Hand-over note after the visit to the rental firm

They hire out welding cells by the month to small fabrication shops. They need a six-axis industrial robot arm for arc welding, on its own floor stand, with a holder for the torch. They already own the control cabinets. With their sister companies they would take 600 units a year.

**Work**
- 12 kg at the tool flange, and 1.6 m of reach from the turning axis to the wrist centre.
- 120°/s in the three main axes; 270, 300 and 450°/s in the wrist axes.
- At least 300° of turn about the foot.
- Return to a point within ±0.2 mm.
- Two shifts a day at ordinary welding tables, so the shoulder belongs 700 to 900 mm above the floor.

**Limits**
- Stand no larger than 1.2 x 1.1 m on the floor.
- Arm and stand together at most 400 kg, for the van's tail lift.

**It has to fit**
- Cabinet cables with heavy-duty plugs, size 16B for power (200 V three-phase, 24 V for brakes) and 10B for signals.
- A tool flange to ISO 9409-1-40-4-M6.
- Their torches, which have an oval handle 32 mm wide and 65 to 70 mm high.
- M16 floor anchors.
- ISO 10218-1.

**Hard use**
Hirers don't treat these as their own. They drive arms into the end of travel at full speed; that must cost a small part, not a main one. Fixtures and clamps tear off anything that hangs outside, so the arm's own wiring must give them nothing to catch. Spatter and grinding dust are everywhere and must not reach wiring or gears.

**Cost**
Factory cost of at most 15,000 euros, without the cabinet.

**Who makes it**
We are a medium-sized machine builder with machining, sheet metal, welding, painting and assembly. Our regular suppliers include forges, foundries, die casters, extruders, plastics and rubber moulders, gear cutters, heat treaters and electronics assemblers.

---

## What 12 kg at 1.6 m asks of the joints

Lengths first. The shoulder axis J2 stands 200 mm ahead of the turning axis J1, the upper arm is 800, and the wrist centre lies √(600² + 65²) = 603 from J3. Together that is 1,603 mm.

With the arm stretched level and estimated masses of 30 kg (upper arm), 27 (elbow), 13 (forearm) and 4 (wrist), and the load's centre 0.2 m beyond the flange, J2 holds 9.81 x (30 x 0.4 + 27 x 0.8 + 13 x 1.1 + 4 x 1.4 + 12 x 1.7) = 725 N m. J3 holds 9.81 x (12 x 0.9 + 13 x 0.3 + 4 x 0.6) = 168 N m. J2's rated 840 leaves 115 N m for a wire feeder, or 14 kg at the elbow.

The second load case is the hirer's: full speed into a stop, with peak motor torque behind it.

## Keeping the wiring out of the fixtures' reach

| Choice | Taken | Alternative | Why it loses |
|---|---|---|---|
| Wiring | through hollow joints | loops outside | fixtures catch them |
| Main motors | beside the axis, with a 4:1 gear pair | on the axis | a motor there blocks the cable way |
| J3 drive | at the elbow | at the shoulder, with a parallel link | saves only 10.9 kg x 9.81 x 0.8 = 86 N m at J2, and adds bars and pivots outside |
| End stops | steel cups that fold | elastic buffers | for 480 J in 12.3 mm a linear spring peaks at 78 kN, a cup at about 39 |
| Links | aluminium castings | welded steel boxes | a 4 mm steel wall weighs as much as 11.6 mm of aluminium, and hubs and cable way must be welded in |

The cable ways are 43 mm wide at J1 and J2, 33 at J3 and 30 at J4. The upper arm stands to one side, and the elbow brings the forearm back into the plane of J1.

## Six drives

| Axis | Motor | Ratio | Motor torque x ratio | Rated / peak | What that covers |
|---|---|---|---|---|---|
| J1 | 7.2 N m | 147 | 1,058 | 840 / 1,600 N m | acceleration only |
| J2 | 7.2 | 147 | 1,058 | 840 / 1,600 | 725 N m held |
| J3 | 2.4 | 146.3 | 351 | 260 / 520 | 168 N m held |
| J4 | 1.27 | 63.2 | 80 | 70 / 120 | 12 kg at 0.59 m off the axis |
| J5 | 0.64 | 75 | 48 | 38 / 80 | 12 kg at 0.32 m |
| J6 | 0.48 | 50 | 24 | 12 / 34 | 12 kg at 0.10 m |

J1 and J2 share motor, gears and reducer. That serves the cost aim, and the hire firm stocks one spare for both. Their hollow cycloidal reducers, and the smaller one at J3, carry the next link on their own angular contact bearings.

J4 uses a standard 20:1 planetary gearbox and a 25:79 gear pair, which costs less than another hollow reducer. Its spindle runs in two 7010 bearings, 36 mm between centres. About 125 N m from forearm and payload loads each with roughly 3.5 kN.

J5 has a 20:30 toothed belt and a 50:1 strain wave unit; J6 has a 50:1 unit in the wrist head. The three wrist axes meet in one point.

## Play, where it is divided and where it isn't

The J1 pair has 0.16 mm of backlash at a radius of 81. Divided by the reducer's 36.75, that is 0.09 mm at full reach, so the flanks ahead of the reducers stay as hobbed.

At J4 the gear pair comes last and nothing divides its play. An eccentric ring round the gearbox's pilot is turned until the tightest place has 0.02 mm. Up to 0.07 may remain elsewhere: at a radius of 49.4 that is 1.4 mrad, or 0.14 mm at the flange with the wrist bent square.

## Stops that fold instead of castings

- **J1:** a lug on the turret meets a cup on either flank of a block on the base. The block is only 11 mm thick, so block and cups together leave ±160° of working travel. A stop from full speed folds a cup by about 12.3 mm. At 28.2 mm long it can fold by 18, which leaves 5.7 for a heavy wire feeder; a cup 10 mm shorter would be used up, for 8° more travel.
- **J2 and J3:** cups on ribs of the upper arm meet a post on the turret and a dog on the elbow, at 157° forward and 103° back, and at 71° down and 205° up.
- **J5:** a lug meets a steel pin with a urethane tyre.

By estimate the J2 cups fold at 32 kN on a 143 mm lever. That puts 4.6 kN m into the structure, more than any drive does.

The upper arm is 146 wide at its waist with walls of about 10. Even without its covered side it has a section modulus near 120 cm³, so 4.6 kN m gives some 38 MPa.

## A stand that must be bolted down

The skid measures 1,045 x 940 mm. Tipped sideways, 370 kg rights it with 370 x 9.81 x 0.47 = 1.71 kN m, and J2 alone can put in 1.6. So the plates under its four feet take M16 floor anchors. A blow at a J2 stop, with the arm turned sideways, pulls the far pair with at most 4.6 / (2 x 0.81) = 2.8 kN each.

Flat on its tubes, the skid would let no forks in, and whoever levered up 370 kg by hand could get a foot crushed. The feet hold the tubes 70 mm off the floor, for a low-profile pallet truck with lowered forks 51 mm high and 540 wide over both; the anchor plates leave 600 between them. Ordinary forks, 85 high, would need feet of 100. Those would lift the shoulder to 920, and with a riser shortened to make up for it, a tool folded down in front of the stand would strike the skid sooner. Each rail then spans 0.94 m. The J2 blow puts 4.6 / 0.48 = 9.6 kN on the middle cross tube and half of that on each rail, which bends it with 4.8 x 0.94 / 4 = 1.1 kN m, or 30 MPa.

The riser lifts the robot's foot to 460 mm and the shoulder to 890.

## Materials and processes at 600 a year

| Pieces | Material | Process | What it asks of the shape |
|---|---|---|---|
| Base | ductile iron | sand casting | its rim takes the J1 blow |
| Turret | cast iron | sand casting | cores form both gear rooms |
| Upper arm, elbow, forearm, wrist, deep covers | A356-T6 | sand casting, milling | 1.2° draft, 3 mm stock on milled faces |
| Flat arm covers | 5052 | laser cutting | 2 mm sheet |
| Hood | ABS V0 | injection moulding | 3 mm wall |
| Gears | 16MnCr5 | hobbing, case-hardening | bores ground |
| Spindle, cartridge, cable tubes, trunnion, tool flange | C45 | turning; running seats ground | chamfered ends |
| Stop post / block / dog / cups | 42CrMo4 / 450 HB steel / S355 / S235 | turned / laser / laser / turned | cups renewable |
| Stand | S235 | sawn tube, laser-cut plate, welding | top faced after welding |
| Connector panel, motor plate, brackets | S235 | laser cutting, some bent | threads in the sheet |
| Torch holder and its links | 6061-T6 | milling, turning | open pockets |
| Torch insulation | phenolic | turning | bushes and sleeves |
| Gaskets | EPDM foam | cut from sheet | squeezed by a third |

Sand castings need only modest patterns, which suits 600 a year and the cost aim. Motors, reducers, bearings, seals, belt and sockets are bought.

## Wiring, assembly and service

The arm harness is made up on the connector panel and drawn in from there. Its wires lie loose in a braided sleeve across each joint and twist along the axes of J1 to J3; those of a separate wrist harness do the same at J4. At J5 the J6 leads wind round a spool like a clock spring. The torch's own hose stays outside; a pad on the elbow takes a wire feeder.

Turret, J1 reducer and base are joined first and set on the stand. Then come the J2 drive, upper arm and elbow. Forearm and wrist are built and wired on the bench; eight screws and two plugs join them to the elbow. The J4 mesh is set, the harness goes in, and the covers close.

A mastering fixture on four spot faces of the foot restores the zero of all axes after a crash.

## Check against the brief

| Target | Verdict |
|---|---|
| 12 kg | J2 and J3 hold it on estimated masses. Not shown at J5: with the load's centre 0.2 m from the flange's face and 0.10 m off the J6 axis, J5 needs 12 x 9.81 x 0.32 = 38 N m of 38 rated, before the wrist's own weight; J6 holds it, with 11.8 of 12. J5 needs a stronger drive, or a load diagram that the hire firm agrees to |
| 1.6 m reach | met, 1,603 mm |
| Axis speeds | to be tested: the motors turn at up to 2,940 rpm (J1, J2) and 3,750 (J5, J6), above their rated speeds |
| 300° of turn | met, 320° |
| ±0.2 mm | not shown; J4 is the risk. Its 1.4 mrad and 0.3 from the gearbox's 3 arcmin make 1.7 x 0.29 = 0.49 mm at the torch handle when the load changes sides, over the 0.4 allowed. It needs ground flanks or a sprung gear pair, then a test |
| Two shifts | to be tested, above all the wires at the joints |
| Shoulder height | met, 890 mm of 700 to 900 |
| Stand size | met, 1,045 x 940 mm of 1,200 x 1,100 |
| 400 kg | to be weighed: 370 kg by estimate, before the J4 stop is added; whether the tail lift also bears the pallet truck has to be asked |
| Cabinet plugs, tool flange, anchors | flange met, four M6 on a 40 mm circle; anchors met, 18 mm holes for M16; plugs met in size, 16B and 10B, but the contact layout of the cabinet cables has to be asked |
| Torch handle | met: a 32 mm channel would have no side play, so it is milled to 33, which leaves 33 − 32 = 1 mm and takes no handle wider than 33; at 70 high the clamp's gap is 17, and its M6 x 45 screws keep 45 − 19 − 17 = 9 mm of thread |
| ISO 10218-1 | to be assessed with the cabinet; every axis has a spring-applied brake |
| Overruns | J1, J2, J3 and J5 to be tested; missed at J4, which has no hard stop; it needs a trailing stop with a part that folds, as it turns more than 360°, and room for it has to be found. J6 needs none: no wire of the arm crosses it, and an overrun winds up only the torch's hose |
| Wiring out of reach | met: from the base's sockets to the J6 motor it runs inside castings, hollow joints and covers |
| Dust and spatter | missed under the hood. Vents in it or drains in the turret's tub would let grinding dust in, so there are none, and its flange lies on a gasket like the other covers; but the edge of its cutout stands open round the shoulder. A seal has to be worked out that follows drum and web there and still lets the hood lift off; motor heat then has to be tested |
| Cost | not costed: suppliers' prices must be added up before release; shared main drives, unground flanks, the J4 gearbox and sand castings serve it |

Trade-offs I accept:
- Grease nipples are reachable with the covers on, but the vents of J1 to J3 are not. Greasing against a shut vent can push out a seal, so the nipples need a warning plate, which isn't in the model yet.
- The elbow cover's walls are 5 mm thick and 152 deep, hard to feed; the first castings need a look for voids.
- Only a low-profile pallet truck goes under the skid; if the hire firm has none, it needs one before the first delivery.
Four things I don't accept: J4 without a hard stop, J4's play, J5 without a stronger drive or an agreed load diagram, and the open edge of the hood's cutout. The model that follows settles none of them yet; all four hold up its release.

design.py (build123d, millimetres) builds the pieces and their assembly, and ends with product, the parts list, where each made piece names the folder of its shop programs. Its other words: bodies: what moves as one, the first standing still; joins: how the copies of a body hold; joints: a tree, each at 0 in the pose drawn; couples: gears, screws, belts and cables; order: each copy with the way it comes from, and how far; show: about six seconds of the product at work; yearly: how many are made in a year; spec: the ratings, loads, sizes and flows of such a product; drives: what moves each axis; tools: tool points with their payload; harnesses: wires and cables with their ends, holds and runs, cut to length; tolerances: datums, sizes and fits that matter, by piece. Part 1 of 5:

FILE: design.py
"""Six-axis arc welding robot, 12 kg payload and 1.6 m reach, with a torch holder, on a welded riser and skid."""
import math
import re
from bisect import bisect
from functools import cache
from itertools import accumulate
from typing import NamedTuple

from build123d import *


# ---------------------------------------------------------------- axes and pose

SHOULDER_X, SHOULDER_Z = -200, 430
ARM_LENGTH, ELBOW_RISE, FOREARM_LENGTH, WRIST_LENGTH = 800, 65, 600, 100
# Angles count from the upper arm upright, the forearm square to it and the flange facing forward.
POSE = {"J1": 2.5, "J2": 7.8, "J3": -10.8, "J4": 0, "J5": -93.5, "J6": -12}
# The controller keeps to these; hard stops stand beyond them at J1, J2, J3 and J5.
TRAVEL = {"J1": (-160, 160), "J2": (-150, 90), "J3": (-68, 202), "J4": (-190, 190), "J5": (-140, 140), "J6": (-320, 320)}
STOPS_AT = {"J2": (-157, 103), "J3": (-71, 205)}  # where the crush cups are met

# ---------------------------------------------------------------- standards

DRAFT, STOCK, LEAD_IN, DRILL_POINT, JIG_DRILL_POINT = 1.2, 3, 0.5, 140, 118
EDGE_BREAK = 0.5  # on cut edges that a hand meets
SEAL_LEAD_IN = (1.75, 4)  # depth and length of the cone on a shaft end that enters a lip seal, to ISO 6194-1
PIN_POSITION = 0.02  # zone for a dowel hole that shares its joint with another close fit
SLIP, WIDE_SLIP, PRESS = 0.04, 0.06, 0.05  # off a small and a large spigot, and onto a pressed one
JOURNAL_GRIP, BEARING_GRIP, BEARING_SLIP = 0.01, 0.01, 0.03  # onto a journal, off the seat of a pressed outer ring, and onto that of a sliding one
PITCH = {3: 0.5, 4: 0.7, 5: 0.8, 6: 1, 8: 1.25, 10: 1.5, 12: 1.75, 16: 2, 50: 1.5}
CLEARANCE = {3: 3.4, 4: 4.5, 5: 5.5, 6: 6.6, 8: 9, 10: 11, 12: 13.5, 16: 18}
COUNTERBORE = {4: 8, 5: 10, 6: 11, 8: 15, 10: 18, 12: 20}
CAP_HEAD = {3: (5.5, 2.5), 4: (7, 3), 5: (8.5, 4), 6: (10, 5), 8: (13, 6), 10: (16, 8), 12: (18, 10), 16: (24, 14)}  # across, key
BUTTON_HEAD = {3: (5.7, 1.65, 2), 4: (7.6, 2.2, 2.5), 5: (9.5, 2.75, 3), 6: (10.5, 3.3, 4), 8: (14, 4.4, 5)}  # across, high, key
CORD, GROOVE_W, GROOVE_DEPTH = 2, 2.8, 1.6  # O-rings, squeezed by a fifth
THIN_GASKET, GASKET_T, THICK_GASKET, FOAM_SWELL = 1, 2, 4, 1.5  # foam gaskets as fitted, squeezed by a third


class Key(NamedTuple):
    """Parallel key, DIN 6885: form A has round ends and form B square ones."""
    w: float
    h: float
    length: float
    sunk: float
    form: str = "A"


class Ring(NamedTuple):
    bore: float
    d: float
    w: float


class Pin(NamedTuple):
    """Dowel pin; it stands half in each piece."""
    d: float
    length: float


class Post(NamedTuple):
    """Steel stop post under a urethane sleeve; its spigot stands in a bored seat, and its screw only keeps it there."""
    d: float
    spigot: float
    high: float
    m: int
    sleeve_d: float


class Cup(NamedTuple):
    """Crush cup of mild steel: it folds by two thirds at a steady force, and is renewed after an overrun."""
    bore: float
    d: float
    length: float
    floor: float


class StopRib(NamedTuple):
    """Bent rib across the back of the upper arm, with a crush cup on each end, square to the path of the striker."""
    axis_z: float
    r: float
    angles: list  # of the striker as it meets each cup
    striker_w: float
    cup: Cup
    cup_y: float
    w: float
    leg: float
    crest: float


class Socket(NamedTuple):
    """Heavy-duty bulkhead housing."""
    screws: tuple
    cutout: tuple
    pins: list


class Gear(NamedTuple):
    """Spur gear, 20 degrees; its teeth stand on z = 0 and its hub rises above them."""
    module: float
    teeth: int
    w: float
    bore: float
    hub_d: float
    length: float
    key: Key
    backlash: float = 0.08


class Motor(NamedTuple):
    square: float
    corner_d: float
    flange_t: float
    pilot_d: float
    pcd: float
    screw: int
    lengths: tuple  # stator, brake, encoder
    sockets: tuple  # mouths behind the flange, apart, off the side, and the way they face along the shaft


class Cycloid(NamedTuple):
    """Hollow cycloidal reducer with its input stage; z = 0 is the housing's face, +z the output and +x the motor's side."""
    flange_d: float
    flange_t: float
    case_screws: tuple  # pitch circle, count, first angle
    case_m: int
    spigot_d: float
    spigot: float
    out_d: float
    out: float
    out_screws: tuple
    out_m: int
    hub_t: float
    gear_at: float
    depth: float
    gear: Gear
    pinion: Gear
    bearing: Ring
    seal: Ring
    motor: Motor
    vent_angle: float
    jack_angle: float
    grease_port: tuple  # radius and angle in the carrier
    washer: Ring  # under each carrier screw
    pin: Pin
    pin_angle: float  # between two screws, so that the carrier fits one way only


class StrainWave(NamedTuple):
    """Strain wave unit with a crossed roller bearing; z = 0 is the back of its flange and +z the output."""
    flange_d: float
    flange_t: float
    body_d: float
    body: float
    hub_d: float
    out: float
    wave_d: float
    wave: float
    case_screws: list
    out_screws: list
    out_m: int


def polar(r, angle, about=(0, 0)):
    return about[0] + r * math.cos(math.radians(angle)), about[1] + r * math.sin(math.radians(angle))


def circle_of(pcd, count, first=0, about=(0, 0)):
    return [polar(pcd / 2, first + k * 360 / count, about) for k in range(count)]


def corners_of(x, y, about=(0, 0)):
    return [(about[0] + i * x / 2, about[1] + j * y / 2) for i, j in ((-1, -1), (1, -1), (1, 1), (-1, 1))]


def centres(gear, pinion):
    return gear.module * (gear.teeth + pinion.teeth) / 2


# ---------------------------------------------------------------- drives

PILOT_H, SHAFT_SHOULDER, OUTPUT_RECESS, TUBE_WALL, TUBE_MOUTH, TUBE_COLLAR = 3, 10, 4, 2.5, 0.3, (12, 4)
MAIN_MOTOR = Motor(130, 160, 12, 110, 145, 8, (118, 42, 34), (174, 40, 15, 1))
ELBOW_MOTOR = Motor(90, 114, 9, 80, 100, 6, (88, 32, 24), (85, 20, 8, -1))
ROLL_MOTOR = Motor(60, 80, 7, 50, 70, 5, (78, 30, 22), (108, 18, 6, 1))
PITCH_MOTOR = Motor(60, 80, 7, 50, 70, 5, (64, 30, 22), (86, 18, 6, -1))
FLANGE_MOTOR = Motor(40, 54, 5, 30, 46, 4, (70, 28, 20), (104, 13, 5, 1))
MAIN_GEAR = Gear(1.5, 108, 16, 65, 76, 21, Key(6, 6, 18, 3.5))
MAIN_PINION = Gear(1.5, 27, 18, 19, 32, 35, Key(6, 6, 28, 3.5))
ELBOW_GEAR = Gear(1.25, 96, 12, 50, 58, 17, Key(4, 4, 14, 2.5))
ROLL_GEAR = Gear(1.25, 79, 16, 50, 66, 18, Key(14, 9, 16, 5.5, "B"), 0.03)
ROLL_PINION = Gear(1.25, 25, 18, 16, 26, 31, Key(5, 5, 25, 3), 0.03)
SMALL_PINION = Gear(1.25, 24, 14, 14, 24, 27, Key(5, 5, 22, 3))
PINION_NUT = {MAIN_PINION: (16, 24, 8), SMALL_PINION: (12, 18, 6), ROLL_PINION: (12, 18, 6)}  # thread, across flats, high
WRIST_KEY, ROLL_KEY, ROLL_SHAFT = Key(3, 3, 12, 1.8), Key(5, 5, 14, 3), (14, 27)
MAIN = Cycloid(244, 20, (220, 16, 0), 10, 200, 18, 160, 42, (116, 9, 0), 12, 22, 42, 86,
               MAIN_GEAR, MAIN_PINION, Ring(65, 85, 10), Ring(48, 62, 8), MAIN_MOTOR, 70, 124, (62.5, 140), Ring(13, 26, 3.2), Pin(10, 24), 20)
ELBOW = Cycloid(190, 16, (175, 12, 15), 8, 156, 14, 120, 38, (76, 8, 22.5), 8, 18, 32, 68,
                ELBOW_GEAR, SMALL_PINION, Ring(50, 65, 7), Ring(38, 50, 7), ELBOW_MOTOR, 120, 30, (50, 180), Ring(8.4, 18, 2), Pin(8, 20), 90)
MAIN_RATIO, ELBOW_RATIO, GEARBOX_RATIO, WAVE_RATIO = 36.75, 36.57, 20, 50
CASE_SCREW_SUNK, POST_HEAD = 5, 3
HUB_RIM, HUB_RELIEF = 4.5, 2  # a carrier's recess has a faced rim
PIN_FLOAT = 1.5  # of a carrier's dowel, each way along its slot
BEARING_FLOAT = 0.5  # behind a sliding outer ring; the reducer's own bearings locate the shaft
GEARBOX_FLANGE, GEARBOX_D, GEARBOX_LENGTH, GEARBOX_SEAL = Motor(68, 88, 7, 50, 75, 5, (), ()), 64, 56, 56
MESH_RING, MESH_RING_THROW = Ring(GEARBOX_FLANGE.pilot_d, GEARBOX_SEAL, 8.5), 0.15
MESH_COLLAR_D, MESH_COLLAR_T, TOMMY_BAR, TOMMY_HOLES = GEARBOX_FLANGE.square, 5, Pin(3, 6), 12
PITCH_UNIT = StrainWave(100, 10, 80, 30, 56, 43, 56, 14, circle_of(90, 8, 22.5), circle_of(36, 8), 5)
FLANGE_UNIT = StrainWave(104, 15, 84, 52, 56, 53, 50, 18, [polar(47, a + b) for a in (45, 135, 225, 315) for b in (-15, 15)],
                         [polar(19, a + b) for a in (90, 180, 270) for b in (-15, 15)], 4)
FLANGE_UNIT_PILOT, FLANGE_SHAFT, FLANGE_KEY_AT, ROLL_KEY_AT, WAVE_WASHER = 67, (8, 26), 12, 19, Ring(3.2, 12, 1.5)
FLANGE_CASE_SEAL, FLANGE_MOTOR_SEAL = 70, FLANGE_MOTOR.pilot_d + 2  # O-rings that close the J6 grease room
OUTPUT_PIN, OUTPUT_PIN_AT = Pin(4, 12), polar(19, 22)
BELT_PITCH, BELT_W, BELT_T, PITCH_LINE, BELT_CENTRES = 5, 9, 1.7, 0.57, 174.8  # HTD 475-5M-9
MOTOR_PULLEY_TEETH, WRIST_PULLEY_TEETH = 20, 30
PULLEY_Y, PULLEY_W, PULLEY_RIM, PULLEY_BORE = 86, 14, 2.5, 10
PULLEY_GROOVE = (3.5, 2.96, 2.2, 0.48, 1.6)  # HTD 5M: between the flanks at rim and floor, depth, tip radius, root radius
PULLEY_WASHER = Ring(4.5, 36, 1.5)

# ---------------------------------------------------------------- stand

TUBE, TUBE_T, TUBE_R = 90, 4, 8
SKID_X, SKID_W, SKID_MIDDLE_X, BEARER_Y = (-745, 300), 940, -226, 250
# Feet under the corners let a low-profile pallet truck in. Their floor plates take M16 anchors, drilled from above beside the tubes; places count from the skid's corners.
SKID_Z, SKID_FOOT_AT, ANCHOR_PLATE, ANCHOR_PLATE_T, ANCHOR_AT = 70, 51, 170, 12, 130
RISER, POST_H, RISER_PLATE, SOLE_T, TOP_T, TUBE_CAP_T = 470, 184, 484, 10, 16, 3
POST_AT, SOLE_TOP = (RISER - TUBE) / 2, SKID_Z + TUBE + SOLE_T
MOUNT_Z = SOLE_TOP + POST_H + TUBE + TOP_T
TUBE_LENGTH = {"Skid foot": SKID_Z - ANCHOR_PLATE_T, "Skid rail": SKID_X[1] - SKID_X[0] - 2 * TUBE_CAP_T, "Skid cross tube": SKID_W - 2 * TUBE,
               "Skid tie": SKID_MIDDLE_X - SKID_X[0] - 1.5 * TUBE, "Skid bearer": SKID_X[1] - SKID_MIDDLE_X - 1.5 * TUBE,
               "Riser post": POST_H, "Riser rail": RISER - 2 * TUBE, "Riser beam": RISER - 2 * TUBE_CAP_T}
VENT_D = 6  # one in each closed tube
FOOT_PIN, FOOT_PINS_AT, TOP_STOCK = Pin(12, 20), [(-180, -125), (180, 125)], 2

# ---------------------------------------------------------------- base

FOOT, FOOT_T, FOOT_R, NOTCH, NOTCH_DEPTH, ANCHORS = 412, 22, 20, 170, 18, corners_of(348, 348)
ANCHOR_SEAT, ANCHOR_WASHER = FOOT_T - 2, Ring(17, 40, 6)
BARREL_D, BASE_H, BASE_WALL = 305, 227, 14
BOX_X, BOX_W, BOX_H = 100, 302, 205
BASE_WINDOW = (-120, 37, 120, 180)
GUSSET_T, GUSSET_H, FIXTURE_X = 18, 100, -192
J1_NIPPLE_ANGLE, J1_NIPPLE_Z, EARTH_BOLT_AT = 120, 197, (-110, 175)
RING_HOLES = circle_of(276, 16, 11.25)
STOP_T, STOP_FOOT, STOP_BUFFER_Z, STOP_TOP = 20, (76, 14), 33, 270
STOP_W, STOP_ROOT_R = 11, 10  # a thin blade leaves the cups their stroke
STOP_PIN, STOP_PIN_GRIP = Pin(12, 28), 0.015  # m6, shut in between two blind holes; it takes the blow off the screws
CRUSH_CUP = Cup(12.3, 16, 28.2, 1.2)  # it folds by 18 at about 39 kN, and takes 700 J
PANEL, PANEL_T = (-140, 30, 140, 194), 5
PANEL_SCREWS = [(y, z) for y in (-131, 131) for z in (50, 112, 174)]
# Size 16B with six 40 A contacts, thirty-six of 10 A and a leading earth contact; size 10B with forty-two contacts.
POWER_SOCKET = Socket((32, 103), (35, 86), [*((x, y) for y in (26, -26) for x in (-9, 0, 9)),
                                            *((4.5 * (k % 6 - 2.5), 7 * (2.5 - k // 6)) for k in range(36)), (0, -36)])
SIGNAL_SOCKET = Socket((32, 83), (35, 65), [(4.5 * (k % 6 - 2.5), 7 * (3 - k // 6)) for k in range(42)])
SOCKETS = [(POWER_SOCKET, (-98, 92)), (SIGNAL_SOCKET, (-38, 82))]
BATTERY_AT, BATTERY_BOX, BATTERY_SCREWS, CELL = (78, 82), (62, 46), (50, 76), (26, 50)
BOARD, BOARD_T, BOARD_AT, BOARD_SCREWS, STANDOFF = (130, 44), 1.6, (0, 153), (120, 34), (4.2, 14)
SIGNAL_NETS = ["+5V_IN", "GND", *(f"SD{axis}{pole}" for axis in range(1, 7) for pole in "PN"), "SCREEN", "BAT_SENSE"]


def encoder_nets(axis):
    return ["+5V", "GND", f"SD{axis}P", f"SD{axis}N", "VBAT", "GND", "SCREEN"]


# ---------------------------------------------------------------- turret and hood

J1_FACE, J2_FACE, J2_MOTOR_ANGLE = 250, -122, 67.5
TURRET_PARTING, NECK_D, COLLAR_D, COLLAR_Z, TABLE_Z, DRUM_D = 330, 248, 252, 303, 368, 255
STOP_LUG = [(SHOULDER_X, -19, 5), (-155, -19), (-114, -5), (-114, 5), (-155, 19), (SHOULDER_X, 19, 5)]  # its flanks meet the crush cups squarely
LUG_BUTTRESS = (-158, -40, -100, 40)  # it passes over the stop block
TABLE, TABLE_UNDERSIDE, TUB = (-282, -56, 113, 206), 320, (-258, -42, 88, 182)
LEDGE, LEDGE_Z, EYEBOLTS = (40, -98, 180, 178), (312, 349), [(155, -68), (155, 148)]
LEDGE_PAD, LEDGE_PAD_H, LEDGE_PAD_HOLES = (146, -35, 174, 55), 4, [(160, 33), (160, -13)]
SHOULDER_WEB = [(-150, 350), (-17, 350), (-17, 431, 6), (-121, 559, 6), (-180, 550)]
SHOULDER_WEB_Y = (-105, -78)
SHOULDER_POST, SHOULDER_POST_R, SHOULDER_POST_ANGLE = Post(28, 45, 35, 12, 36), 143, -63  # the back of the arm passes over it
SHOULDER_BUFFER_AT = polar(SHOULDER_POST_R, SHOULDER_POST_ANGLE, (SHOULDER_X, SHOULDER_Z))
LIMIT_PAD_AT, EYEBOLT_TURNS = (-63, 436), (0, 15)
HOOD_LOW, HOOD_TOP, HOOD_KNEE, HOOD_WALL, HOOD_R, HOOD_FLANGE = TABLE_Z - 10, 715, 594, 3, 14, 13
HOOD_ROOT_R = HOOD_WALL / 2  # between wall and flange
HOOD_PLAN = [(-266, -105), (-2, -105), (97, -45), (97, 190), (-266, 190)]
HOOD_TOP_X, HOOD_TOP_Y = (-220, 80), (-47, 172)
HOOD_CUTOUT, HOOD_CUTOUT_Y = [(-310, 340), (-12, 340), (-14, 435, 12), (-120, 565, 12), (-310, 565)], -18
HOOD_HOLE = 6.5  # wide, for the scatter of the moulding's shrinkage
HOOD_SCREWS = [(-273, 10), (-200, 197), (40, 197), (104, 140), (104, 0), (30, -94)]

# ---------------------------------------------------------------- upper arm

ARM_OUT, ARM_IN, ARM_PARTING, ARM_WALL, ARM_COVER_T = -230, -140, -205, 10, 2
SHOULDER_R, WAIST_R, SHOULDER_END, WAIST_START = 98, 73, 155, 228
LOWER_SEAM, UPPER_SEAM = 208, 597
LOWER_COVER_SCREWS = [(0, -84), *((s * x, z) for x, z in ((79, 21), (79, 104), (69, 175)) for s in (-1, 1))]
UPPER_COVER_SCREWS = [(s * x, z) for x, z in ((58, 620), (58, 714), (41, 841)) for s in (-1, 1)]
MASTER_PAD_AT = (-80, 660)
J2_HUB_ANGLE, GREASE_HOLE = 15, 13
# Hexagon extensions bring the nipples out through the covers, where a coupler has free room; the gaskets close round them
EXTENSION_FLATS, EXTENSION_BORE, EXTENSION_SEAT = 11, 3, 18
ARM_NIPPLES = [polar(MAIN.grease_port[0], MAIN.grease_port[1] + J2_HUB_ANGLE), polar(*ELBOW.grease_port, (0, ARM_LENGTH))]
ARM_CLIPS = [(150, -196), (660, -184)]  # along the arm, and their seats
ARM_EARTH_AT, ARM_EARTH_Y = (34, 156), -194

# ---------------------------------------------------------------- elbow

J3_FACE, J3_MOTOR_ANGLE = -92, -30
ELBOW_JOINT_Y = J3_FACE + ELBOW.depth
NOSE_X, NOSE_BACK, NOSE_D, ELBOW_D, GEARBOX_X = -188, -85, 160, 180, -82
ELBOW_BACK = [(137, -118, 24), (137, 118, 20), (98, 153, 20)]
ELBOW_COVER_Y, COVER_WALL = 132, 5
GATE, GATE_Y, GATE_LAND, COVER_SPACER = 82, 104, 9, Ring(5.3, 10, THICK_GASKET)
ELBOW_COVER_SCREWS = [(-40, -106), (85, -106), (125, 20), (40, 141), (-40, 141)]
FEEDER_PAD, FEEDER_PAD_Y, FEEDER_PAD_Z, FEEDER_SCREWS = (-75, -7), -62, 160, [(-63, -54), (-19, -54)]
ELBOW_BOSS_AT, ELBOW_BOSS_Y, ELBOW_LUG_Y, ELBOW_LUG_HOLES = (94, -58), -84, -42, [(-104, -69), (-104, -118)]
LUG_BUFFER = (17, 14)
DOG_ANGLE, DOG_R, DOG, DOG_T, DOG_BLOW_R = 157, 114, (98, 150, 33), 20, 127  # the J3 stop dog
DOG_PIN, DOG_PINS = Pin(8, 20), [(DOG_BLOW_R, y) for y in (-7, 7)]  # in the line of the blow
ROLL_BEARING, ROLL_BEARINGS_AT = Ring(50, 80, 16), (-28, -64)
ROLL_SEAL, TAIL_SEAL, LOCKNUT = Ring(85, 100, 9), Ring(45, 55, 6), Ring(50, 70, 11)
CARTRIDGE_D, CARTRIDGE_FLANGE, CARTRIDGE_RIM, CARTRIDGE_SCREWS = 114, (144, -16, -6), 5, circle_of(131, 8, 22.5)
SPINDLE_BORE, SPINDLE_HEAD, SPINDLE_TAIL, ROLL_GEAR_AT, ROLL_GEAR_FLOOR, NOSE_FLOOR = 30, 38, -104, -82, 86, 95
BEARING_SPACER = Ring(ROLL_BEARING.bore + 0.2, ROLL_BEARING.bore + 8, ROLL_BEARINGS_AT[0] - ROLL_BEARINGS_AT[1] - ROLL_BEARING.w)
ROOT_PCD, ROOT_PIN = 70, Pin(6, 20)

# ---------------------------------------------------------------- stops of J2 and J3

# A cup stops its axis from full speed, stretched and laden, against gravity and the motor's peak torque.
SHOULDER_CUP = Cup(16.5, 20, 30, 3)  # it folds by 18 at about 32 kN, and takes 570 J
ELBOW_CUP = Cup(10, 12, 16, 2)  # it folds by 9 at about 11 kN, and takes 95 J
CUP_MARGIN = 2  # of its milled seat, on the side of the arm
J2_RIB = StopRib(0, SHOULDER_POST_R, [SHOULDER_POST_ANGLE + a for a in STOPS_AT["J2"]], SHOULDER_POST.sleeve_d, SHOULDER_CUP, -141, 28, 38, -127)
J3_RIB = StopRib(ARM_LENGTH, DOG_BLOW_R, [DOG_ANGLE - a for a in STOPS_AT["J3"][::-1]], DOG[2], ELBOW_CUP, -105, 20, 22, -98)

# ---------------------------------------------------------------- forearm and wrist

ROOT_X, ROOT_D, ROOT_SCREW_X, ROOT_SCREW_SEAT, POINTER_X = NOSE_X - CARTRIDGE_RIM - 1, 115, -208, 50.5, -200
POINTER_PIN = (4, 6)
# x, near side, far side, half height, fullness
FOREARM_ROWS = [(-486, -60, 72, 42, 5), (-452, -60, 72, 59, 5), (-360, -60, 72, 61, 5), (-300, -60, 71, 59, 4),
                (-262, -58, 63, 58, 2.6), (-228, -ROOT_D / 2, ROOT_D / 2, ROOT_D / 2, 2),
                (ROOT_X + STOCK, -ROOT_D / 2, ROOT_D / 2, ROOT_D / 2, 2)]
FOREARM_ROOM = [(-474, -50, 60, 36, 5), (-448, -52, 63, 50, 5), (-360, -52, 63, 53, 5), (-300, -52, 62, 51, 4),
                (-266, -48, 53, 48, 2.6), (-248, -40, 42, 40, 2.2)]
NEAR_FACE, FAR_FACE, FORK = -62, 74, 54
CABLE_COVER = [(-640, -41, 41), (-482, -41, 20), (-458, -53, 20), (-293, -53, 4), (-293, 53, 4), (-458, 53, 20), (-482, 41, 20), (-640, 41, 41)]
CABLE_CHANNEL = [(-635, -35, 35), (-490, -35, 20), (-474, -30, 20), (-345, -30, 12), (-345, 30, 12), (-474, 30, 20), (-490, 35, 20), (-635, 35, 35)]
CABLE_COVER_H, CABLE_COVER_R, CABLE_COVER_SEAT, CABLE_COVER_SLOPE, J5_MARK_AT = 22, 8, 7, (-355, 8), (-FOREARM_LENGTH, 15)
CABLE_COVER_SCREWS = [(x, s * z) for x, z in ((-460, 40), (-383, 42), (-308, 42)) for s in (-1, 1)]
BELT_COVER = [(-656, -56, 56), (-420, -56, 200), (-268, -42, 16), (-268, 42, 16), (-420, 56, 200), (-656, 56, 56)]
BELT_COVER_H, BELT_COVER_SEAT = 37, 19
BELT_COVER_SCREWS = [(x, s * z) for x, z in ((-540, 46), (-430, 47), (-362, 42)) for s in (-1, 1)]
CABLE_WINDOW, MOTOR_WINDOW = (-420, -27, -306, 27), (-461, -33, -302, 33)
PITCH_MOTOR_X = BELT_CENTRES - FOREARM_LENGTH
MOTOR_PLATE, MOTOR_PLATE_T, BELT_TAKE_UP = (-484, -31.5, -281, 31.5), 5, 4
MOTOR_PLATE_SCREWS = [(x, z) for x in (-473, -292) for z in (-22, 22)]
WRIST_BUFFER, WRIST_BUFFER_Z, WRIST_STOP_ANGLE, WRIST_LUG = (16, 7), 48, TRAVEL["J5"][1] + 1, (30, 30, 49, FORK - 2)
WRIST_LUG_Z = round(WRIST_BUFFER_Z * math.sin(math.radians(WRIST_STOP_ANGLE)) - WRIST_BUFFER[0] / 2, 1)
HEAD, HEAD_R, HEAD_FACE, HEAD_FLOOR, HEAD_SEAM, HEAD_TOP = (100, 90), 14, -35, -23, 36, 103
HEAD_HUB_SEAT, CAP_SCREWS, CAP_SEAT = 30, corners_of(76, 66), 29
TRUNNION_BEARING, TRUNNION_Y, TRUNNION_SPIGOT, TRUNNION_FLANGE, TRUNNION_PCD = Ring(40, 52, 7), -37, 54, Ring(34, 71, 3), 63
TIE_POST, TIE_POST_AT, TIE_POST_SUNK = Pin(4, 30), (-18.5, -33.5), 10
SPOOL, SPOOL_FLANGE, SPOOL_Y = Ring(22, 26, 45), (48, 3), -33
SPOOL_SLOT, SPOOL_SLOT_ANGLE, SPOOL_TIE_ANGLE, SPOOL_RIM, SPOOL_TIE_HOLE = (10, 7), -120, -50, 4, 4
FLANGE_D, FLANGE_RECESS, FLANGE_PCD, FLANGE_PIN, FLANGE_SPIGOT = 50, 25, 40, 6, (20, 2)  # ISO 9409-1-40-4-M6
FLANGE_T = WRIST_LENGTH + HEAD_FACE - FLANGE_UNIT.out

# ---------------------------------------------------------------- torch holder, from the flange's face

ADAPTER_D, ADAPTER_H, ADAPTER_SEAT, LUG_SCREWS, LUG_SCREW_SEAT = 58, 35, 16, [(-6, 0), (6, 0)], 20
LUG_W, LUG_T, PIVOT_Z, INDEX_PINS = 42, 12, -73, [polar(15, 170), polar(15, 280)]
LINK_W, LINK_FOOT, LINK_Z, HOLDER_SCREWS = 38, (86, 24, 15), -134, [(-35, 0), (35, 0)]
BUSH = Ring(8.5, 17, 12)  # with the sleeves and their caps, it keeps the welding current out of the wrist
SLEEVE_D, SLEEVE_COLLAR, SLEEVE_CUP, SLEEVE_CAP_T = 11, 1.5, Ring(17, 21, 9.5), 1.8
HOLDER_W, HOLDER_H, CHANNEL, CHANNEL_Z = 62, 59, 33, -30.5  # for an oval torch handle, 32 wide and 65 to 70 high, with side play
HOLDER_SIDE = [(-78, -HOLDER_H), (-15, -HOLDER_H), (-15, -31, 9), (21, -31, 9), (21, -HOLDER_H), (55, -HOLDER_H), (55, 0),
               (-54, 0, 8), (-58, -29, 9), (-78, -29)]
HOLDER_HOLES, HOLDER_SEAT, HOLDER_WASHER = [(-67, -40), (-28, -42)], 4, Ring(8.4, 16, 1.6)
CLAMP, CLAMP_X, CLAMP_SCREWS, CLAMP_SEAT, CLAMP_SPRING = (34, 27), 38, [(0, -24), (0, 24)], 19, Ring(6.4, 15, 11)

# ---------------------------------------------------------------- cable brackets and clips

BRACKET_T, BRACKET_W, BRACKET_FOOT, BRACKET_SCREWS = 3, 30, 26, [(19, -8), (19, 8)]
BRACKET_FLAG, BRACKET_END = 27, 8
LONG_BRACKET, SHORT_BRACKET = (BRACKET_FLAG, 83), (BRACKET_FLAG, 42)  # where the clip is screwed on
CLIP_WALL, CLIP_TAB, CLIP_REACH, CLIP_PILLAR, CLIP_PILLAR_X, WRIST_CLIP_X = 2, 1.5, 6, 70, -314, -478
CLIP_BORE = {"Trunk clip": 16, "Arm clip": 13, "Forearm clip": 9, "Wrist clip": 5}


# ================================================================ planes, sketches and features

def top(z, x=0, y=0):
    return Plane((x, y, z), (1, 0, 0), (0, 0, 1))


def under(z):
    """Looks down; its second coordinate is -y."""
    return Plane((0, 0, z), (1, 0, 0), (0, 0, -1))


def near(y, x=0, z=0):
    """Looks to -y; its coordinates are x and z."""
    return Plane((x, y, z), (1, 0, 0), (0, -1, 0))


def far(y, x=0, z=0):
    """Looks to +y; its coordinates are x and -z."""
    return Plane((x, y, z), (1, 0, 0), (0, 1, 0))


def rear(x, y=0, z=0):
    """Looks to +x; its coordinates are y and z."""
    return Plane((x, y, z), (0, 1, 0), (1, 0, 0))


def behind(face, depth=0, x=0):
    """The face that looks the other way, depth under this one and x along it."""
    return Plane(face.from_local_coords((x, 0, -depth)), face.x_dir, -face.z_dir)


def clocked(face, angle):
    return Plane(face.location * Rot(0, 0, angle))


def flipped(points):
    return [(p[0], -p[1], *p[2:]) for p in points]


def outline(corners):
    """A face through corners (x, y) or (x, y, radius)."""
    points, turns = [Vector(c[0], c[1]) for c in corners], []
    for k, (here, corner) in enumerate(zip(points, corners)):
        back, on = (points[k - 1] - here).normalized(), (points[(k + 1) % len(points)] - here).normalized()
        r, half = (corner[2] if len(corner) > 2 else 0), math.radians(back.get_angle(on)) / 2
        run = r / math.tan(half)
        turns.append((here + back * run, here + (back + on).normalized() * (r / math.sin(half) - r) if r else None, here + on * run))
    with BuildSketch() as sketch:
        with BuildLine():
            for k, (start, crown, end) in enumerate(turns):
                if (turns[k - 1][2] - start).length > 1e-6:
                    Line(turns[k - 1][2], start)
                if crown is not None:
                    ThreePointArc(start, crown, end)
        make_face()
    return sketch.sketch


def panel(x0, y0, x1, y1, r=0):
    return outline([(x0, y0, r), (x1, y0, r), (x1, y1, r), (x0, y1, r)])


def pad(x, y, r=0, at=(0, 0)):
    return outline([(*p, r) for p in corners_of(x, y, at)])


def disc(d, *at):
    with BuildSketch() as sketch:
        with Locations(*(at or [(0, 0)])):
            Circle(d / 2)
    return sketch.sketch


def slot(a, b, w):
    with BuildSketch() as sketch:
        SlotCenterPoint(((a[0] + b[0]) / 2, (a[1] + b[1]) / 2), b, w)
    return sketch.sketch


def hexagon(flats):
    with BuildSketch() as sketch:
        RegularPolygon(flats / 2, 6, major_radius=False)
    return sketch.sketch


def boss(face, sketch, up, down=0, r=0, draft=DRAFT):
    """A cast boss that tapers away from a face, to one side or both, with its ends rounded."""
    with BuildPart() as part:
        for height, way in ((up, 1), (down, -1)):
            if height:
                start = (face * sketch).face()
                extrude(start if way > 0 else -start, height, taper=draft)
                if r:
                    fillet(part.faces().sort_by(Axis(face.origin, face.z_dir * way))[-1].edges(), r)
    return part.part


def steps(start, *lands):
    """The corners (radius, z) of stepped diameters, each given as (diameter, z of its end)."""
    ends = [start, *(z for _, z in lands)]
    return [(d / 2, z) for (d, _), *pair in zip(lands, ends, ends[1:]) for z in pair]


def seal_land(start, d, end):
    """The corners of a shaft end that runs in a lip seal, with the cone that opens the lip."""
    depth, length = SEAL_LEAD_IN
    return [(d / 2 - depth, start), *steps(start + length, (d, end))]


def section_of(outside, inside, edge=LEAD_IN):
    """The half section between two rising chains of corners, with every outer edge chamfered."""
    points, section = [Vector(p) for p in (*outside, *inside[::-1])], []
    for k, here in enumerate(points):
        back, on = points[k - 1] - here, points[(k + 1) % len(points)] - here
        if edge and here.X > 0 and on.cross(back).Z > 0 and abs(back.dot(on)) < 1e-6 and min(back.length, on.length) > 2 * edge:
            section += [here + back.normalized() * edge, here + on.normalized() * edge]
        else:
            section.append(here)
    return [(p.X, p.Y) for p in section]


def shaft(start, *lands, bore=0, edge=LEAD_IN):
    return section_of(steps(start, *lands), steps(start, (bore, lands[-1][1])), edge)


def turned(section, face=Plane.XY):
    with BuildPart() as part:
        revolve(Plane.XZ * outline(section), Axis.Z)
    return part.part if face is Plane.XY else face * part.part


class Flat(NamedTuple):
    """A machined face: all that stands on it within the sketch is taken off. Walled, it is a pocket."""
    name: str
    face: Plane
    sketch: Sketch
    height: float = STOCK + 1
    walled: bool = False

    def cutters(self):
        return [boss(self.face, self.sketch, self.height, draft=0)]


class Bore(NamedTuple):
    """Seats on one axis, each (diameter, depth of its mouth, depth of its floor, whether it is a fit with a lead-in)."""
    name: str
    face: Plane
    seats: list

    def cutters(self):
        return [turned([(0, -floor), (d / 2, -floor), *([(d / 2, -mouth - LEAD_IN), (d / 2 + 2 * LEAD_IN, LEAD_IN - mouth)] if fit else
                                                        [(d / 2, LEAD_IN - mouth)]), (0, LEAD_IN - mouth)], self.face)
                for d, mouth, floor, fit in self.seats]


class Holes(NamedTuple):
    """Like holes drilled into a face; sink is the diameter and height of a counterbore that stands on that face."""
    name: str
    face: Plane
    at: list
    d: float
    depth: float
    thread: tuple = ()
    sink: tuple = ()
    reamed: bool = False
    point: float = DRILL_POINT

    def places(self, lift=0):
        return [self.face.location * Pos(x, y, lift) for x, y in self.at]

    def cutters(self):
        tip = self.depth + self.d / 2 / math.tan(math.radians(self.point / 2))
        mouth = 0 if self.sink else 1
        lands = [(self.d, -self.thread[1]), (self.thread[0], mouth)] if self.thread else [(self.d, mouth)]
        side = steps(-self.depth, *lands, *([self.sink] if self.sink else []))
        hole = turned([(0, -tip), *side, (0, side[-1][1])])
        return [place * hole for place in self.places()]


def tapped(name, face, at, m, length, sink=()):
    return Holes(name, face, at, m - PITCH[m], length + 3 * PITCH[m], (m, length), sink)


def bolted(name, face, at, m, grip, sunk=0):
    return Holes(name, face, at, CLEARANCE[m], grip + 1, sink=(COUNTERBORE[m], sunk) if sunk else ())


def dowelled(name, face, at, pin):
    return Holes(name, face, at, pin.d, pin.length / 2 + 1, reamed=True)


def post_seat(post, face):
    """The bored seat of a stop post, and the thread in its floor."""
    return [Bore("stop post seat", face, [(post.d, 0, post.spigot, True)]),
            tapped("stop post screw", face.offset(-post.spigot), [(0, 0)], post.m, 2 * post.m + 3)]


def machine(*features):
    """Takes machined features off the part that is being built."""
    for feature in features:
        cutters = feature.cutters()
        for cutter in [cutters] if isinstance(feature, Holes) else cutters:
            add(cutter, mode=Mode.SUBTRACT)


def key_place(key, d, z):
    """Where a key lies in a shaft of diameter d, on its +x side."""
    return Plane((d / 2 - key.sunk, 0, z), (0, 0, 1), (1, 0, 0))


def key_sketch(key, run_out=0):
    if key.form == "B":
        return pad(key.length + 2 * run_out, key.w, run_out)
    return slot(((key.w - key.length) / 2, 0), ((key.length - key.w) / 2, 0), key.w)


def keyseat(key, d, z):
    return Flat("keyseat", key_place(key, d, z), key_sketch(key, 2.5), key.sunk + 0.5, True)


def keyway_reach(key, d):
    return d / 2 + key.h - key.sunk + 0.2


def keyway(key, d):
    return panel(0, -key.w / 2, keyway_reach(key, d), key.w / 2)


def groove(ring_bore, face):
    """The groove for an O-ring in a face."""
    middle = ring_bore + CORD
    return turned(shaft(-GROOVE_DEPTH, (middle + GROOVE_W, 0), bore=middle - GROOVE_W, edge=0), face)


def gasket(outer, opening, holes, fitted, lands=()):
    """A foam gasket before it is squeezed; lands reach into its opening round the screws."""
    with BuildPart() as part:
        with BuildSketch():
            add(outer)
            add(opening, mode=Mode.SUBTRACT)
            for land in lands:
                add(land & outer)
            add(holes, mode=Mode.SUBTRACT)
        extrude(amount=fitted * FOAM_SWELL)
    return part.part


def squeezed(face, fitted):
    """Where a gasket lies on a face."""
    return face.offset(fitted * (1 - FOAM_SWELL) / 2).location


def in_groove(face):
    return face.location * Pos(0, 0, -GROOVE_DEPTH / 2)


def oval(x, y0, y1, half_h, fullness):
    """A cast section across x: fullness 2 is an ellipse and 6 nearly square; both halves lean in from z = 0 by the draft."""
    y, half, edges = (y0 + y1) / 2, (y1 - y0) / 2, []
    lean = math.tan(math.radians(DRAFT)) * half_h
    turns = [k * math.pi / 400 for k in range(401)]
    rise = [math.sin(t) ** (2 / fullness) if 0 < k < 400 else 0 for k, t in enumerate(turns)]
    for high in (half_h, -half_h):
        fine = [Vector(x, y + (half - lean * r) * math.copysign(abs(math.cos(t)) ** (2 / fullness), math.cos(t)), high * r) for t, r in zip(turns, rise)]
        run = [0, *accumulate((b - a).length for a, b in zip(fine, fine[1:]))]
        spots = [(bisect(run, s) - 1, s) for s in (run[-1] * k / 12 for k in range(1, 12))]
        points = [fine[0], *(fine[i] + (fine[i + 1] - fine[i]) * ((s - run[i]) / (run[i + 1] - run[i])) for i, s in spots), fine[-1]]
        ways = [Vector(0, -lean, way * high).normalized() * (run[-1] / 12) for way in (1, -1)]
        edges.append(Edge.make_spline(points, ways, parameters=list(range(13)), scale=False))
    return Wire(edges)


def flowing(rows, count=16):
    """A smooth body through rows of ovals, lofted at even steps along curves that never overshoot them."""
    rates = [[(v - u) / (b[0] - a[0]) for u, v in zip(a, b)] for a, b in zip(rows, rows[1:])]
    slopes = [rates[0], *([2 * p * q / (p + q) if p * q > 0 else 0 for p, q in zip(a, b)] for a, b in zip(rates, rates[1:])), rates[-1]]
    sections = []
    for i in range(count):
        x = rows[0][0] + (rows[-1][0] - rows[0][0]) * i / (count - 1)
        k = min(bisect([row[0] for row in rows], x), len(rows) - 1) - 1
        h = rows[k + 1][0] - rows[k][0]
        t = (x - rows[k][0]) / h
        sections.append(oval(*((1 + 2 * t) * (1 - t) ** 2 * a + t * (1 - t) ** 2 * h * p + t * t * (3 - 2 * t) * b + t * t * (t - 1) * h * q
                               for a, b, p, q in zip(rows[k], rows[k + 1], slopes[k], slopes[k + 1]))))
    return Solid.make_loft(sections)


def blend(part, body, r, wanted=lambda edge: True):
    """Adds a body to the part that is being built, with a fillet where the two meet."""
    before = part.part
    add(body)
    fillet(new_edges(before, body, combined=part.part).filter_by(wanted), r)


# ================================================================ seats of the drives

J1_SEAT = Plane((0, 0, J1_FACE), (0, 1, 0), (0, 0, -1))  # in the turret
J2_SEAT = clocked(near(J2_FACE, SHOULDER_X, SHOULDER_Z), J2_MOTOR_ANGLE)  # in the turret
J3_SEAT = clocked(near(J3_FACE), J3_MOTOR_ANGLE)  # in the elbow housing
J4_SEAT = behind(rear(NOSE_X, 0, ELBOW_RISE))  # in the elbow housing
J5_SEAT = near(FAR_FACE + PITCH_UNIT.flange_t, -FOREARM_LENGTH)  # in the forearm
J6_SEAT = under(HEAD_FACE)  # in the wrist head
J1_HUB = clocked(under(J1_FACE - MAIN.out), -J1_NIPPLE_ANGLE - MAIN.grease_port[1])  # in the base
J2_HUB = clocked(near(J2_FACE - MAIN.out), J2_HUB_ANGLE)  # in the upper arm
J3_HUB = near(J3_FACE - ELBOW.out, 0, ARM_LENGTH)  # in the upper arm
J5_HUB = near(FAR_FACE + PITCH_UNIT.flange_t - PITCH_UNIT.out)  # in the wrist head
GEARBOX_SEAT = rear(GEARBOX_X, centres(ROLL_GEAR, ROLL_PINION), ELBOW_RISE)
MESH_RING_SEAT = rear(GEARBOX_X, GEARBOX_SEAT.origin.Y, ELBOW_RISE + MESH_RING_THROW)


def clip_r(name):
    return CLIP_BORE[name] / 2 + CLIP_WALL


def clip_off(name):
    """From a clip's screw to the middle of its bundle."""
    return clip_r(name) + CLIP_REACH


PANEL_FACE = rear(BOX_X + GASKET_T)
# These brackets stand so that their clips hold the harness on a joint's axis, as far from the joint as there is room.
BASE_BRACKET = behind(rear(BOX_X + GASKET_T, clip_r("Trunk clip"), 110))
J1_BRACKET = clocked(top(J1_FACE + MAIN.depth, BRACKET_FLAG + clip_off("Trunk clip"), clip_r("Trunk clip")), 90)
J2_BRACKET = top(J1_FACE + MAIN.depth, SHOULDER_X + clip_r("Arm clip"), 80)
J3_BRACKET = clocked(far(ELBOW_JOINT_Y, -BRACKET_FLAG - clip_off("Arm clip"), clip_r("Arm clip")), -90)
J4_BRACKET = clocked(far(ELBOW_JOINT_Y, 100, ELBOW_RISE - clip_r("Forearm clip")), 90)
PLUG_BRACKET = clocked(far(ELBOW_JOINT_Y, 46, 110), 90)  # behind the plugs of the wrist harness


def gear_floor(unit):
    return unit.gear_at + unit.gear.length


def seal_floor(unit):
    return gear_floor(unit) + unit.bearing.w + 1 + unit.seal.w


def motor_screws(motor):
    return circle_of(motor.pcd, 4, 45)


def gear_room(unit, seat):
    """The cored room behind a reducer, with stock in its seats."""
    mouth, wheel, way = unit.spigot_d / 2 - STOCK, unit.gear.module * (unit.gear.teeth + 2) / 2 + 5, unit.seal.bore / 2 - 2
    return turned([(0, -unit.depth - 2 * STOCK), (way, -unit.depth - 2 * STOCK), (way + 1, -gear_floor(unit)), (wheel, -gear_floor(unit), 4),
                   (wheel + 1, STOCK - unit.spigot), (mouth - 0.5, STOCK - unit.spigot), (mouth, 2 * STOCK), (0, 2 * STOCK)], seat)

def drive_seats(axis, unit, seat):
    """What a housing has for a reducer, its centre gear and its motor."""
    floor, back = gear_floor(unit), behind(seat, unit.depth)
    shoulder, motor = floor + unit.bearing.w + BEARING_FLOAT, behind(seat, unit.depth, centres(unit.gear, unit.pinion))
    seal_mouth, seal = seal_floor(unit) - unit.seal.w, seal_floor(unit)
    pinion_d = unit.pinion.module * (unit.pinion.teeth + 2) + 3.5
    pinion_floor = SHAFT_SHOULDER + unit.pinion.length + PINION_NUT[unit.pinion][2] + 3
    return [
        Bore(f"{axis} reducer seat", seat, [(unit.spigot_d, 0, unit.spigot, True)]),
        Bore(f"{axis} bearing and seal seats", seat, [(unit.bearing.d + BEARING_SLIP, floor, shoulder, True), (unit.bearing.d - 6, shoulder, seal_mouth, False),
                                                      (unit.seal.d, seal_mouth, seal, True), (unit.seal.bore + 4, seal, unit.depth + STOCK + 1, False)]),
        tapped(f"{axis} case screws", seat, circle_of(*unit.case_screws), unit.case_m, 18),
        Bore(f"{axis} motor seat", motor, [(unit.motor.pilot_d, 0, PILOT_H + 1, True), (pinion_d, PILOT_H + 1, pinion_floor, False)]),
        tapped(f"{axis} motor screws", motor, motor_screws(unit.motor), unit.motor.screw, 2 * unit.motor.screw + 1 - unit.motor.screw // 8),
        vent_hole(unit, back),
    ]


def hub_boss(unit, face, root=HUB_RELIEF + 1):
    """The cast boss under a carrier, with stock on its face."""
    return boss(face.offset(-root), disc(unit.out_d + 2 * HUB_RIM), root + STOCK)


def carrier_seats(unit):
    """The faced rim and the recess for a reducer's carrier."""
    return [(unit.out_d + 2 * (HUB_RIM + STOCK), -STOCK, 0, False), (unit.out_d, 0, OUTPUT_RECESS, True)]


def carrier_holes(axis, unit, hub):
    """The holes for a carrier's screws, spot-faced for their hardened washers."""
    return Holes(f"{axis} carrier screws", hub.offset(unit.hub_t), circle_of(*unit.out_screws), CLEARANCE[unit.out_m], unit.hub_t + 1, sink=(unit.washer.d + 1, 3))


def carrier_pin(unit):
    return polar(unit.out_screws[0] / 2, unit.pin_angle)


def carrier_pin_slot(axis, unit, hub):
    """The recess centres a carrier, its dowel only clocks it in this radial slot, and the grip of the screws carries the torque"""
    depth = unit.pin.length / 2 + 1
    floor = behind(clocked(hub, unit.pin_angle), -depth, unit.out_screws[0] / 2)
    return Flat(f"{axis} carrier pin slot", floor, slot((-PIN_FLOAT, 0), (PIN_FLOAT, 0), unit.pin.d + SLIP), depth + OUTPUT_RECESS + STOCK, True)


def vent_hole(unit, back):
    return tapped("grease vent", back, [polar(unit.bearing.d / 2 + 20, unit.vent_angle)], 8, unit.depth - gear_floor(unit) + 3)


# ================================================================ stand

TUBE_VENT = Holes("vent", far(TUBE / 2, 0, TUBE / 2), [(0, 0)], VENT_D, TUBE_T + 1)


def square_tube(name, *holes):
    with BuildPart() as part:
        with BuildSketch():
            RectangleRounded(TUBE, TUBE, TUBE_R)
            RectangleRounded(TUBE - 2 * TUBE_T, TUBE - 2 * TUBE_T, TUBE_R - TUBE_T, mode=Mode.SUBTRACT)
        extrude(amount=TUBE_LENGTH[name])
        machine(TUBE_VENT, *holes)
    return part.part


def make_skid_foot():
    return square_tube("Skid foot")


def make_skid_rail():
    return square_tube("Skid rail")


def make_skid_cross_tube():
    return square_tube("Skid cross tube")


def make_skid_tie():
    return square_tube("Skid tie")


def make_skid_bearer():
    return square_tube("Skid bearer")


def make_riser_post():
    return square_tube("Riser post")


def make_riser_rail():
    return square_tube("Riser rail")


BOLT_RELIEFS = Holes("room for the anchor bolts", near(-TUBE / 2, (RISER - TUBE) / 2, TUBE_LENGTH["Riser beam"] / 2),
                     [at for at in ANCHORS if at[0] < 0], 20, TUBE_T + 8)


def make_riser_beam():
    return square_tube("Riser beam", BOLT_RELIEFS)


def make_tube_cap():
    """It covers half of the tube's wall and leaves a corner for the weld."""
    with BuildPart() as part:
        extrude(pad(TUBE - TUBE_T, TUBE - TUBE_T, TUBE_R - TUBE_T / 2), TUBE_CAP_T)
    return part.part


RISER_OUTLINE = pad(RISER_PLATE, RISER_PLATE, 3)
SOLE_CLAMPING = Holes("clamping holes", top(SOLE_T), corners_of(2 * POST_AT, 2 * POST_AT), 8, SOLE_T + 1)  # under the posts


def make_riser_sole():
    """Its lower edge lies in the weld to the skid."""
    with BuildPart() as part:
        extrude(RISER_OUTLINE, SOLE_T)
        chamfer(part.edges().group_by(Axis.Z)[-1], EDGE_BREAK)
        machine(SOLE_CLAMPING)
    return part.part


RISER_TOP_CUTS = [tapped("anchor threads", top(TOP_T), ANCHORS, 16, TOP_T + 4), dowelled("foot pins", top(TOP_T), FOOT_PINS_AT, FOOT_PIN)]
TOP_CLAMPING = [Holes("sinks for the clamping screws", top(TOP_T + TOP_STOCK), corners_of(230, 230), 16, 8, point=JIG_DRILL_POINT),
                Holes("clamping holes", top(TOP_T + TOP_STOCK), corners_of(230, 230), 8, TOP_T + TOP_STOCK + 1)]


def make_riser_top():
    with BuildPart() as part:
        extrude(RISER_OUTLINE, TOP_T)
        chamfer(part.edges().filter_by(Plane.XY), EDGE_BREAK)
        machine(*RISER_TOP_CUTS, *TOP_CLAMPING)
    return part.part


def make_anchor_plate():
    with BuildPart() as part:
        with BuildSketch():
            RectangleRounded(ANCHOR_PLATE, ANCHOR_PLATE, 6)
            with Locations((ANCHOR_AT - ANCHOR_PLATE / 2, ANCHOR_AT - ANCHOR_PLATE / 2)):
                Circle(CLEARANCE[16] / 2, mode=Mode.SUBTRACT)
        extrude(amount=ANCHOR_PLATE_T)
    return part.part


# ================================================================ base

def foot_outline():
    """Square, with a notch in both sides and in the rear."""
    half, corners = FOOT / 2, []
    notch = [(-NOTCH / 2 - 8, -half, 8), (-NOTCH / 2, NOTCH_DEPTH - half, 6), (NOTCH / 2, NOTCH_DEPTH - half, 6), (NOTCH / 2 + 8, -half, 8)]
    for side in range(4):
        for x, y, r in [(-half, -half, FOOT_R), *(notch if side < 3 else [])]:
            corner = Vector(x, y).rotate(Axis.Z, 90 * side)
            corners.append((corner.X, corner.Y, r))
    return outline(corners)


@cache
def base_skin():
    r = BARREL_D / 2
    with BuildPart() as part:
        add(boss(top(0), disc(BARREL_D), BASE_H + STOCK))
        add(boss(top(0), panel(0, -BOX_W / 2, BOX_X + 20, BOX_W / 2), BOX_H, r=6))
        extrude(top(0) * panel(BOX_X + STOCK, -FOOT, FOOT, FOOT), BOX_H - 5, mode=Mode.SUBTRACT)
        with BuildSketch(top(0)):
            add(panel(BOX_X + STOCK, -FOOT, FOOT, FOOT))
            Circle(r - 3, mode=Mode.SUBTRACT)
        extrude(amount=BASE_H, mode=Mode.SUBTRACT)
        blend(part, boss(top(-STOCK), foot_outline(), FOOT_T + STOCK, r=3), 6)
        for side in (-1, 1):
            diagonal = Plane((0, 0, 0), (-1, side, 0), (side, 1, 0))
            across = Plane((BOX_X - 18, 0, 0), (0, side, 0), (side, 0, 0))
            for face, reach in ((diagonal, r + 70), (across, r + 34)):
                rib = outline([(r - 14, FOOT_T - 8), (reach, FOOT_T - 8), (r - 5, GUSSET_H), (r - 14, GUSSET_H)])
                blade = boss(Plane(face.origin + (0, 0, FOOT_T - 10), face.x_dir, (0, 0, 1)), panel(0, -GUSSET_T / 2, FOOT, GUSSET_T / 2), GUSSET_H)
                gusset = (boss(face.offset(-GUSSET_T), rib, 2 * GUSSET_T, draft=0) & blade).solid()
                add(gusset.fillet(5, gusset.edges().sort_by(SortBy.LENGTH)[-2:]))
    return part.part


BASE_CEILING = J1_FACE - MAIN.out - MAIN.hub_t - 2
BASE_HUB = top(J1_FACE - MAIN.out + OUTPUT_RECESS)
BASE_WELL = BASE_HUB.origin.Z - HUB_RELIEF


@cache
def base_room():
    """Open below and to the connector face, with a well for the J1 case screws above"""
    with BuildPart() as well:
        add(boss(top(BASE_H + 2 * STOCK), disc(MAIN.flange_d + 5), 0, BASE_H + 2 * STOCK - BASE_WELL, r=3))
        add(hub_boss(MAIN, BASE_HUB), mode=Mode.SUBTRACT)
        fillet(well.edges(Select.NEW), 3)
    with BuildPart() as part:
        add(boss(top(-STOCK - 1), disc(BARREL_D - 2 * BASE_WALL), BASE_CEILING + STOCK + 1, r=14))
        extrude(top(-10) * panel(BOX_X - BASE_WALL, -FOOT, FOOT, FOOT), BASE_H, mode=Mode.SUBTRACT)
        extrude(rear(0) * panel(*BASE_WINDOW, 6), BOX_X + 2 * STOCK)
        extrude(top(BASE_CEILING - 1) * disc(MAIN.seal.bore + 2), BASE_H - BASE_CEILING)
        add(well.part)
    return part.part


ANCHOR_HOLES = Holes("anchor holes", top(ANCHOR_SEAT), ANCHORS, CLEARANCE[16], FOOT_T + STOCK, sink=(ANCHOR_WASHER.d + 2, 4))
J1_HUB_HOLES = carrier_holes("J1", MAIN, J1_HUB)
EARTH_BOLT_THREAD = tapped("earth bolt", top(ANCHOR_SEAT), [EARTH_BOLT_AT], 8, 14, sink=(20, 3))
BASE_CUTS = [
    Flat("mounting face", under(0), pad(2 * FOOT, 2 * FOOT)),
    J1_HUB_HOLES, carrier_pin_slot("J1", MAIN, J1_HUB),
    dowelled("foot pins", under(0), flipped(FOOT_PINS_AT), FOOT_PIN),
    Flat("top ring", top(BASE_H), pad(2 * FOOT, 2 * FOOT)),
    Bore("J1 carrier seat", BASE_HUB, carrier_seats(MAIN)),
    Holes("J1 grease way", top(J1_HUB.origin.Z), [polar(MAIN.grease_port[0], J1_NIPPLE_ANGLE)], 8, J1_HUB.origin.Z - J1_NIPPLE_Z + 4),
    EARTH_BOLT_THREAD,
    tapped("limit dog holes", top(BASE_H), RING_HOLES, 8, 14),
    dowelled("stop block pin", top(BASE_H), [(RING_HOLES[0][0], 0)], STOP_PIN),
    # The mastering fixture stands on these four spot faces and takes the tool flange, which sets the zero of all six axes.
    tapped("mastering fixture screws", top(FOOT_T - 1), [(FIXTURE_X, y) for y in (-74, 74)], 8, 12, sink=(13, 2)),
    Holes("mastering fixture pins", top(FOOT_T - 1), [(FIXTURE_X, y) for y in (-50, 50)], 8, 13, sink=(13, 2), reamed=True),
    Flat("connector face", rear(BOX_X), panel(-FOOT, PANEL[1] - 1, FOOT, PANEL[3] + 2)),
    tapped("panel screws", rear(BOX_X), PANEL_SCREWS, 5, 10),
]
WELL_HOLES = Holes("clamping holes", top(BASE_WELL), circle_of(210, 12, 15)[2:-2], 8, BASE_WELL - BASE_CEILING + 2)
J1_NIPPLE_R = BARREL_D / 2 - J1_NIPPLE_Z * math.tan(math.radians(DRAFT))
J1_GREASE_INLET = Holes("J1 grease inlet", Plane((*polar(J1_NIPPLE_R, J1_NIPPLE_ANGLE), J1_NIPPLE_Z), (0, 0, 1), (*polar(1, J1_NIPPLE_ANGLE), 0)),
                        [(0, 0)], 8 - PITCH[8], math.ceil(J1_NIPPLE_R - MAIN.grease_port[0]), (8, 10))


def make_base():
    with BuildPart() as part:
        add(base_skin())
        add(base_room(), mode=Mode.SUBTRACT)
        machine(*BASE_CUTS, ANCHOR_HOLES, WELL_HOLES, J1_GREASE_INLET)
    return part.part


STOP_FACE = Plane((RING_HOLES[0][0] - STOP_T / 2, 0, BASE_H), (0, 1, 0), (1, 0, 0))  # in the base
STOP_HOLES = bolted("foot screws", far(STOP_FOOT[1], 0, STOP_T / 2), [(RING_HOLES[k][1], 0) for k in (0, -1)], 8, STOP_FOOT[1])
STOP_FLANKS = [rear(STOP_W / 2, STOP_BUFFER_Z, STOP_T / 2), behind(rear(-STOP_W / 2, STOP_BUFFER_Z, STOP_T / 2))]
STOP_CUTS = [STOP_HOLES, tapped("crush cup screws", STOP_FLANKS[0], [(0, 0)], 4, STOP_W + 2), dowelled("pin", near(0, 0, STOP_T / 2), [(0, 0)], STOP_PIN)]


def make_stop_block():
    foot, high = STOP_FOOT[0] / 2, STOP_TOP - BASE_H
    side = [(foot, 0), (foot, STOP_FOOT[1], 1), (STOP_W / 2, STOP_FOOT[1], STOP_ROOT_R), (STOP_W / 2, high, 2)]
    with BuildPart() as part:
        extrude(outline([*side, *((-x, *rest) for x, *rest in side[::-1])]), STOP_T)
        machine(*STOP_CUTS)
    return part.part


def cup_section(cup):
    return shaft(0, (cup.d, cup.length), edge=0.3)


def cup_hollow(cup):
    return Holes("hollow", top(cup.floor), [(0, 0)], CLEARANCE[4], cup.floor + 1, sink=(cup.bore, cup.length))


def crush_cup(cup):
    with BuildPart() as part:
        add(turned(cup_section(cup)))
        machine(cup_hollow(cup))
    return part.part


def make_crush_cup():
    return crush_cup(CRUSH_CUP)


def make_shoulder_crush_cup():
    return crush_cup(SHOULDER_CUP)


def make_elbow_crush_cup():
    return crush_cup(ELBOW_CUP)


def on_panel(place, points):
    """Points of a face that lies against the connector panel, in the panel's coordinates."""
    spots = [PANEL_FACE.to_local_coords(place.from_local_coords(p)) for p in points]
    return [(p.X, p.Y) for p in spots]


SOCKET_THREADS = tapped("socket screws", top(PANEL_T), [p for socket, at in SOCKETS for p in corners_of(*socket.screws, at)], 4, PANEL_T + 2)
BATTERY_THREADS = tapped("battery box screws", top(PANEL_T), corners_of(*BATTERY_SCREWS, BATTERY_AT), 4, PANEL_T + 2)
STANDOFF_HOLES = Holes("standoff holes", top(PANEL_T), corners_of(*BOARD_SCREWS, BOARD_AT), STANDOFF[0], PANEL_T + 2, reamed=True)
EARTH_AT = (2, 52)
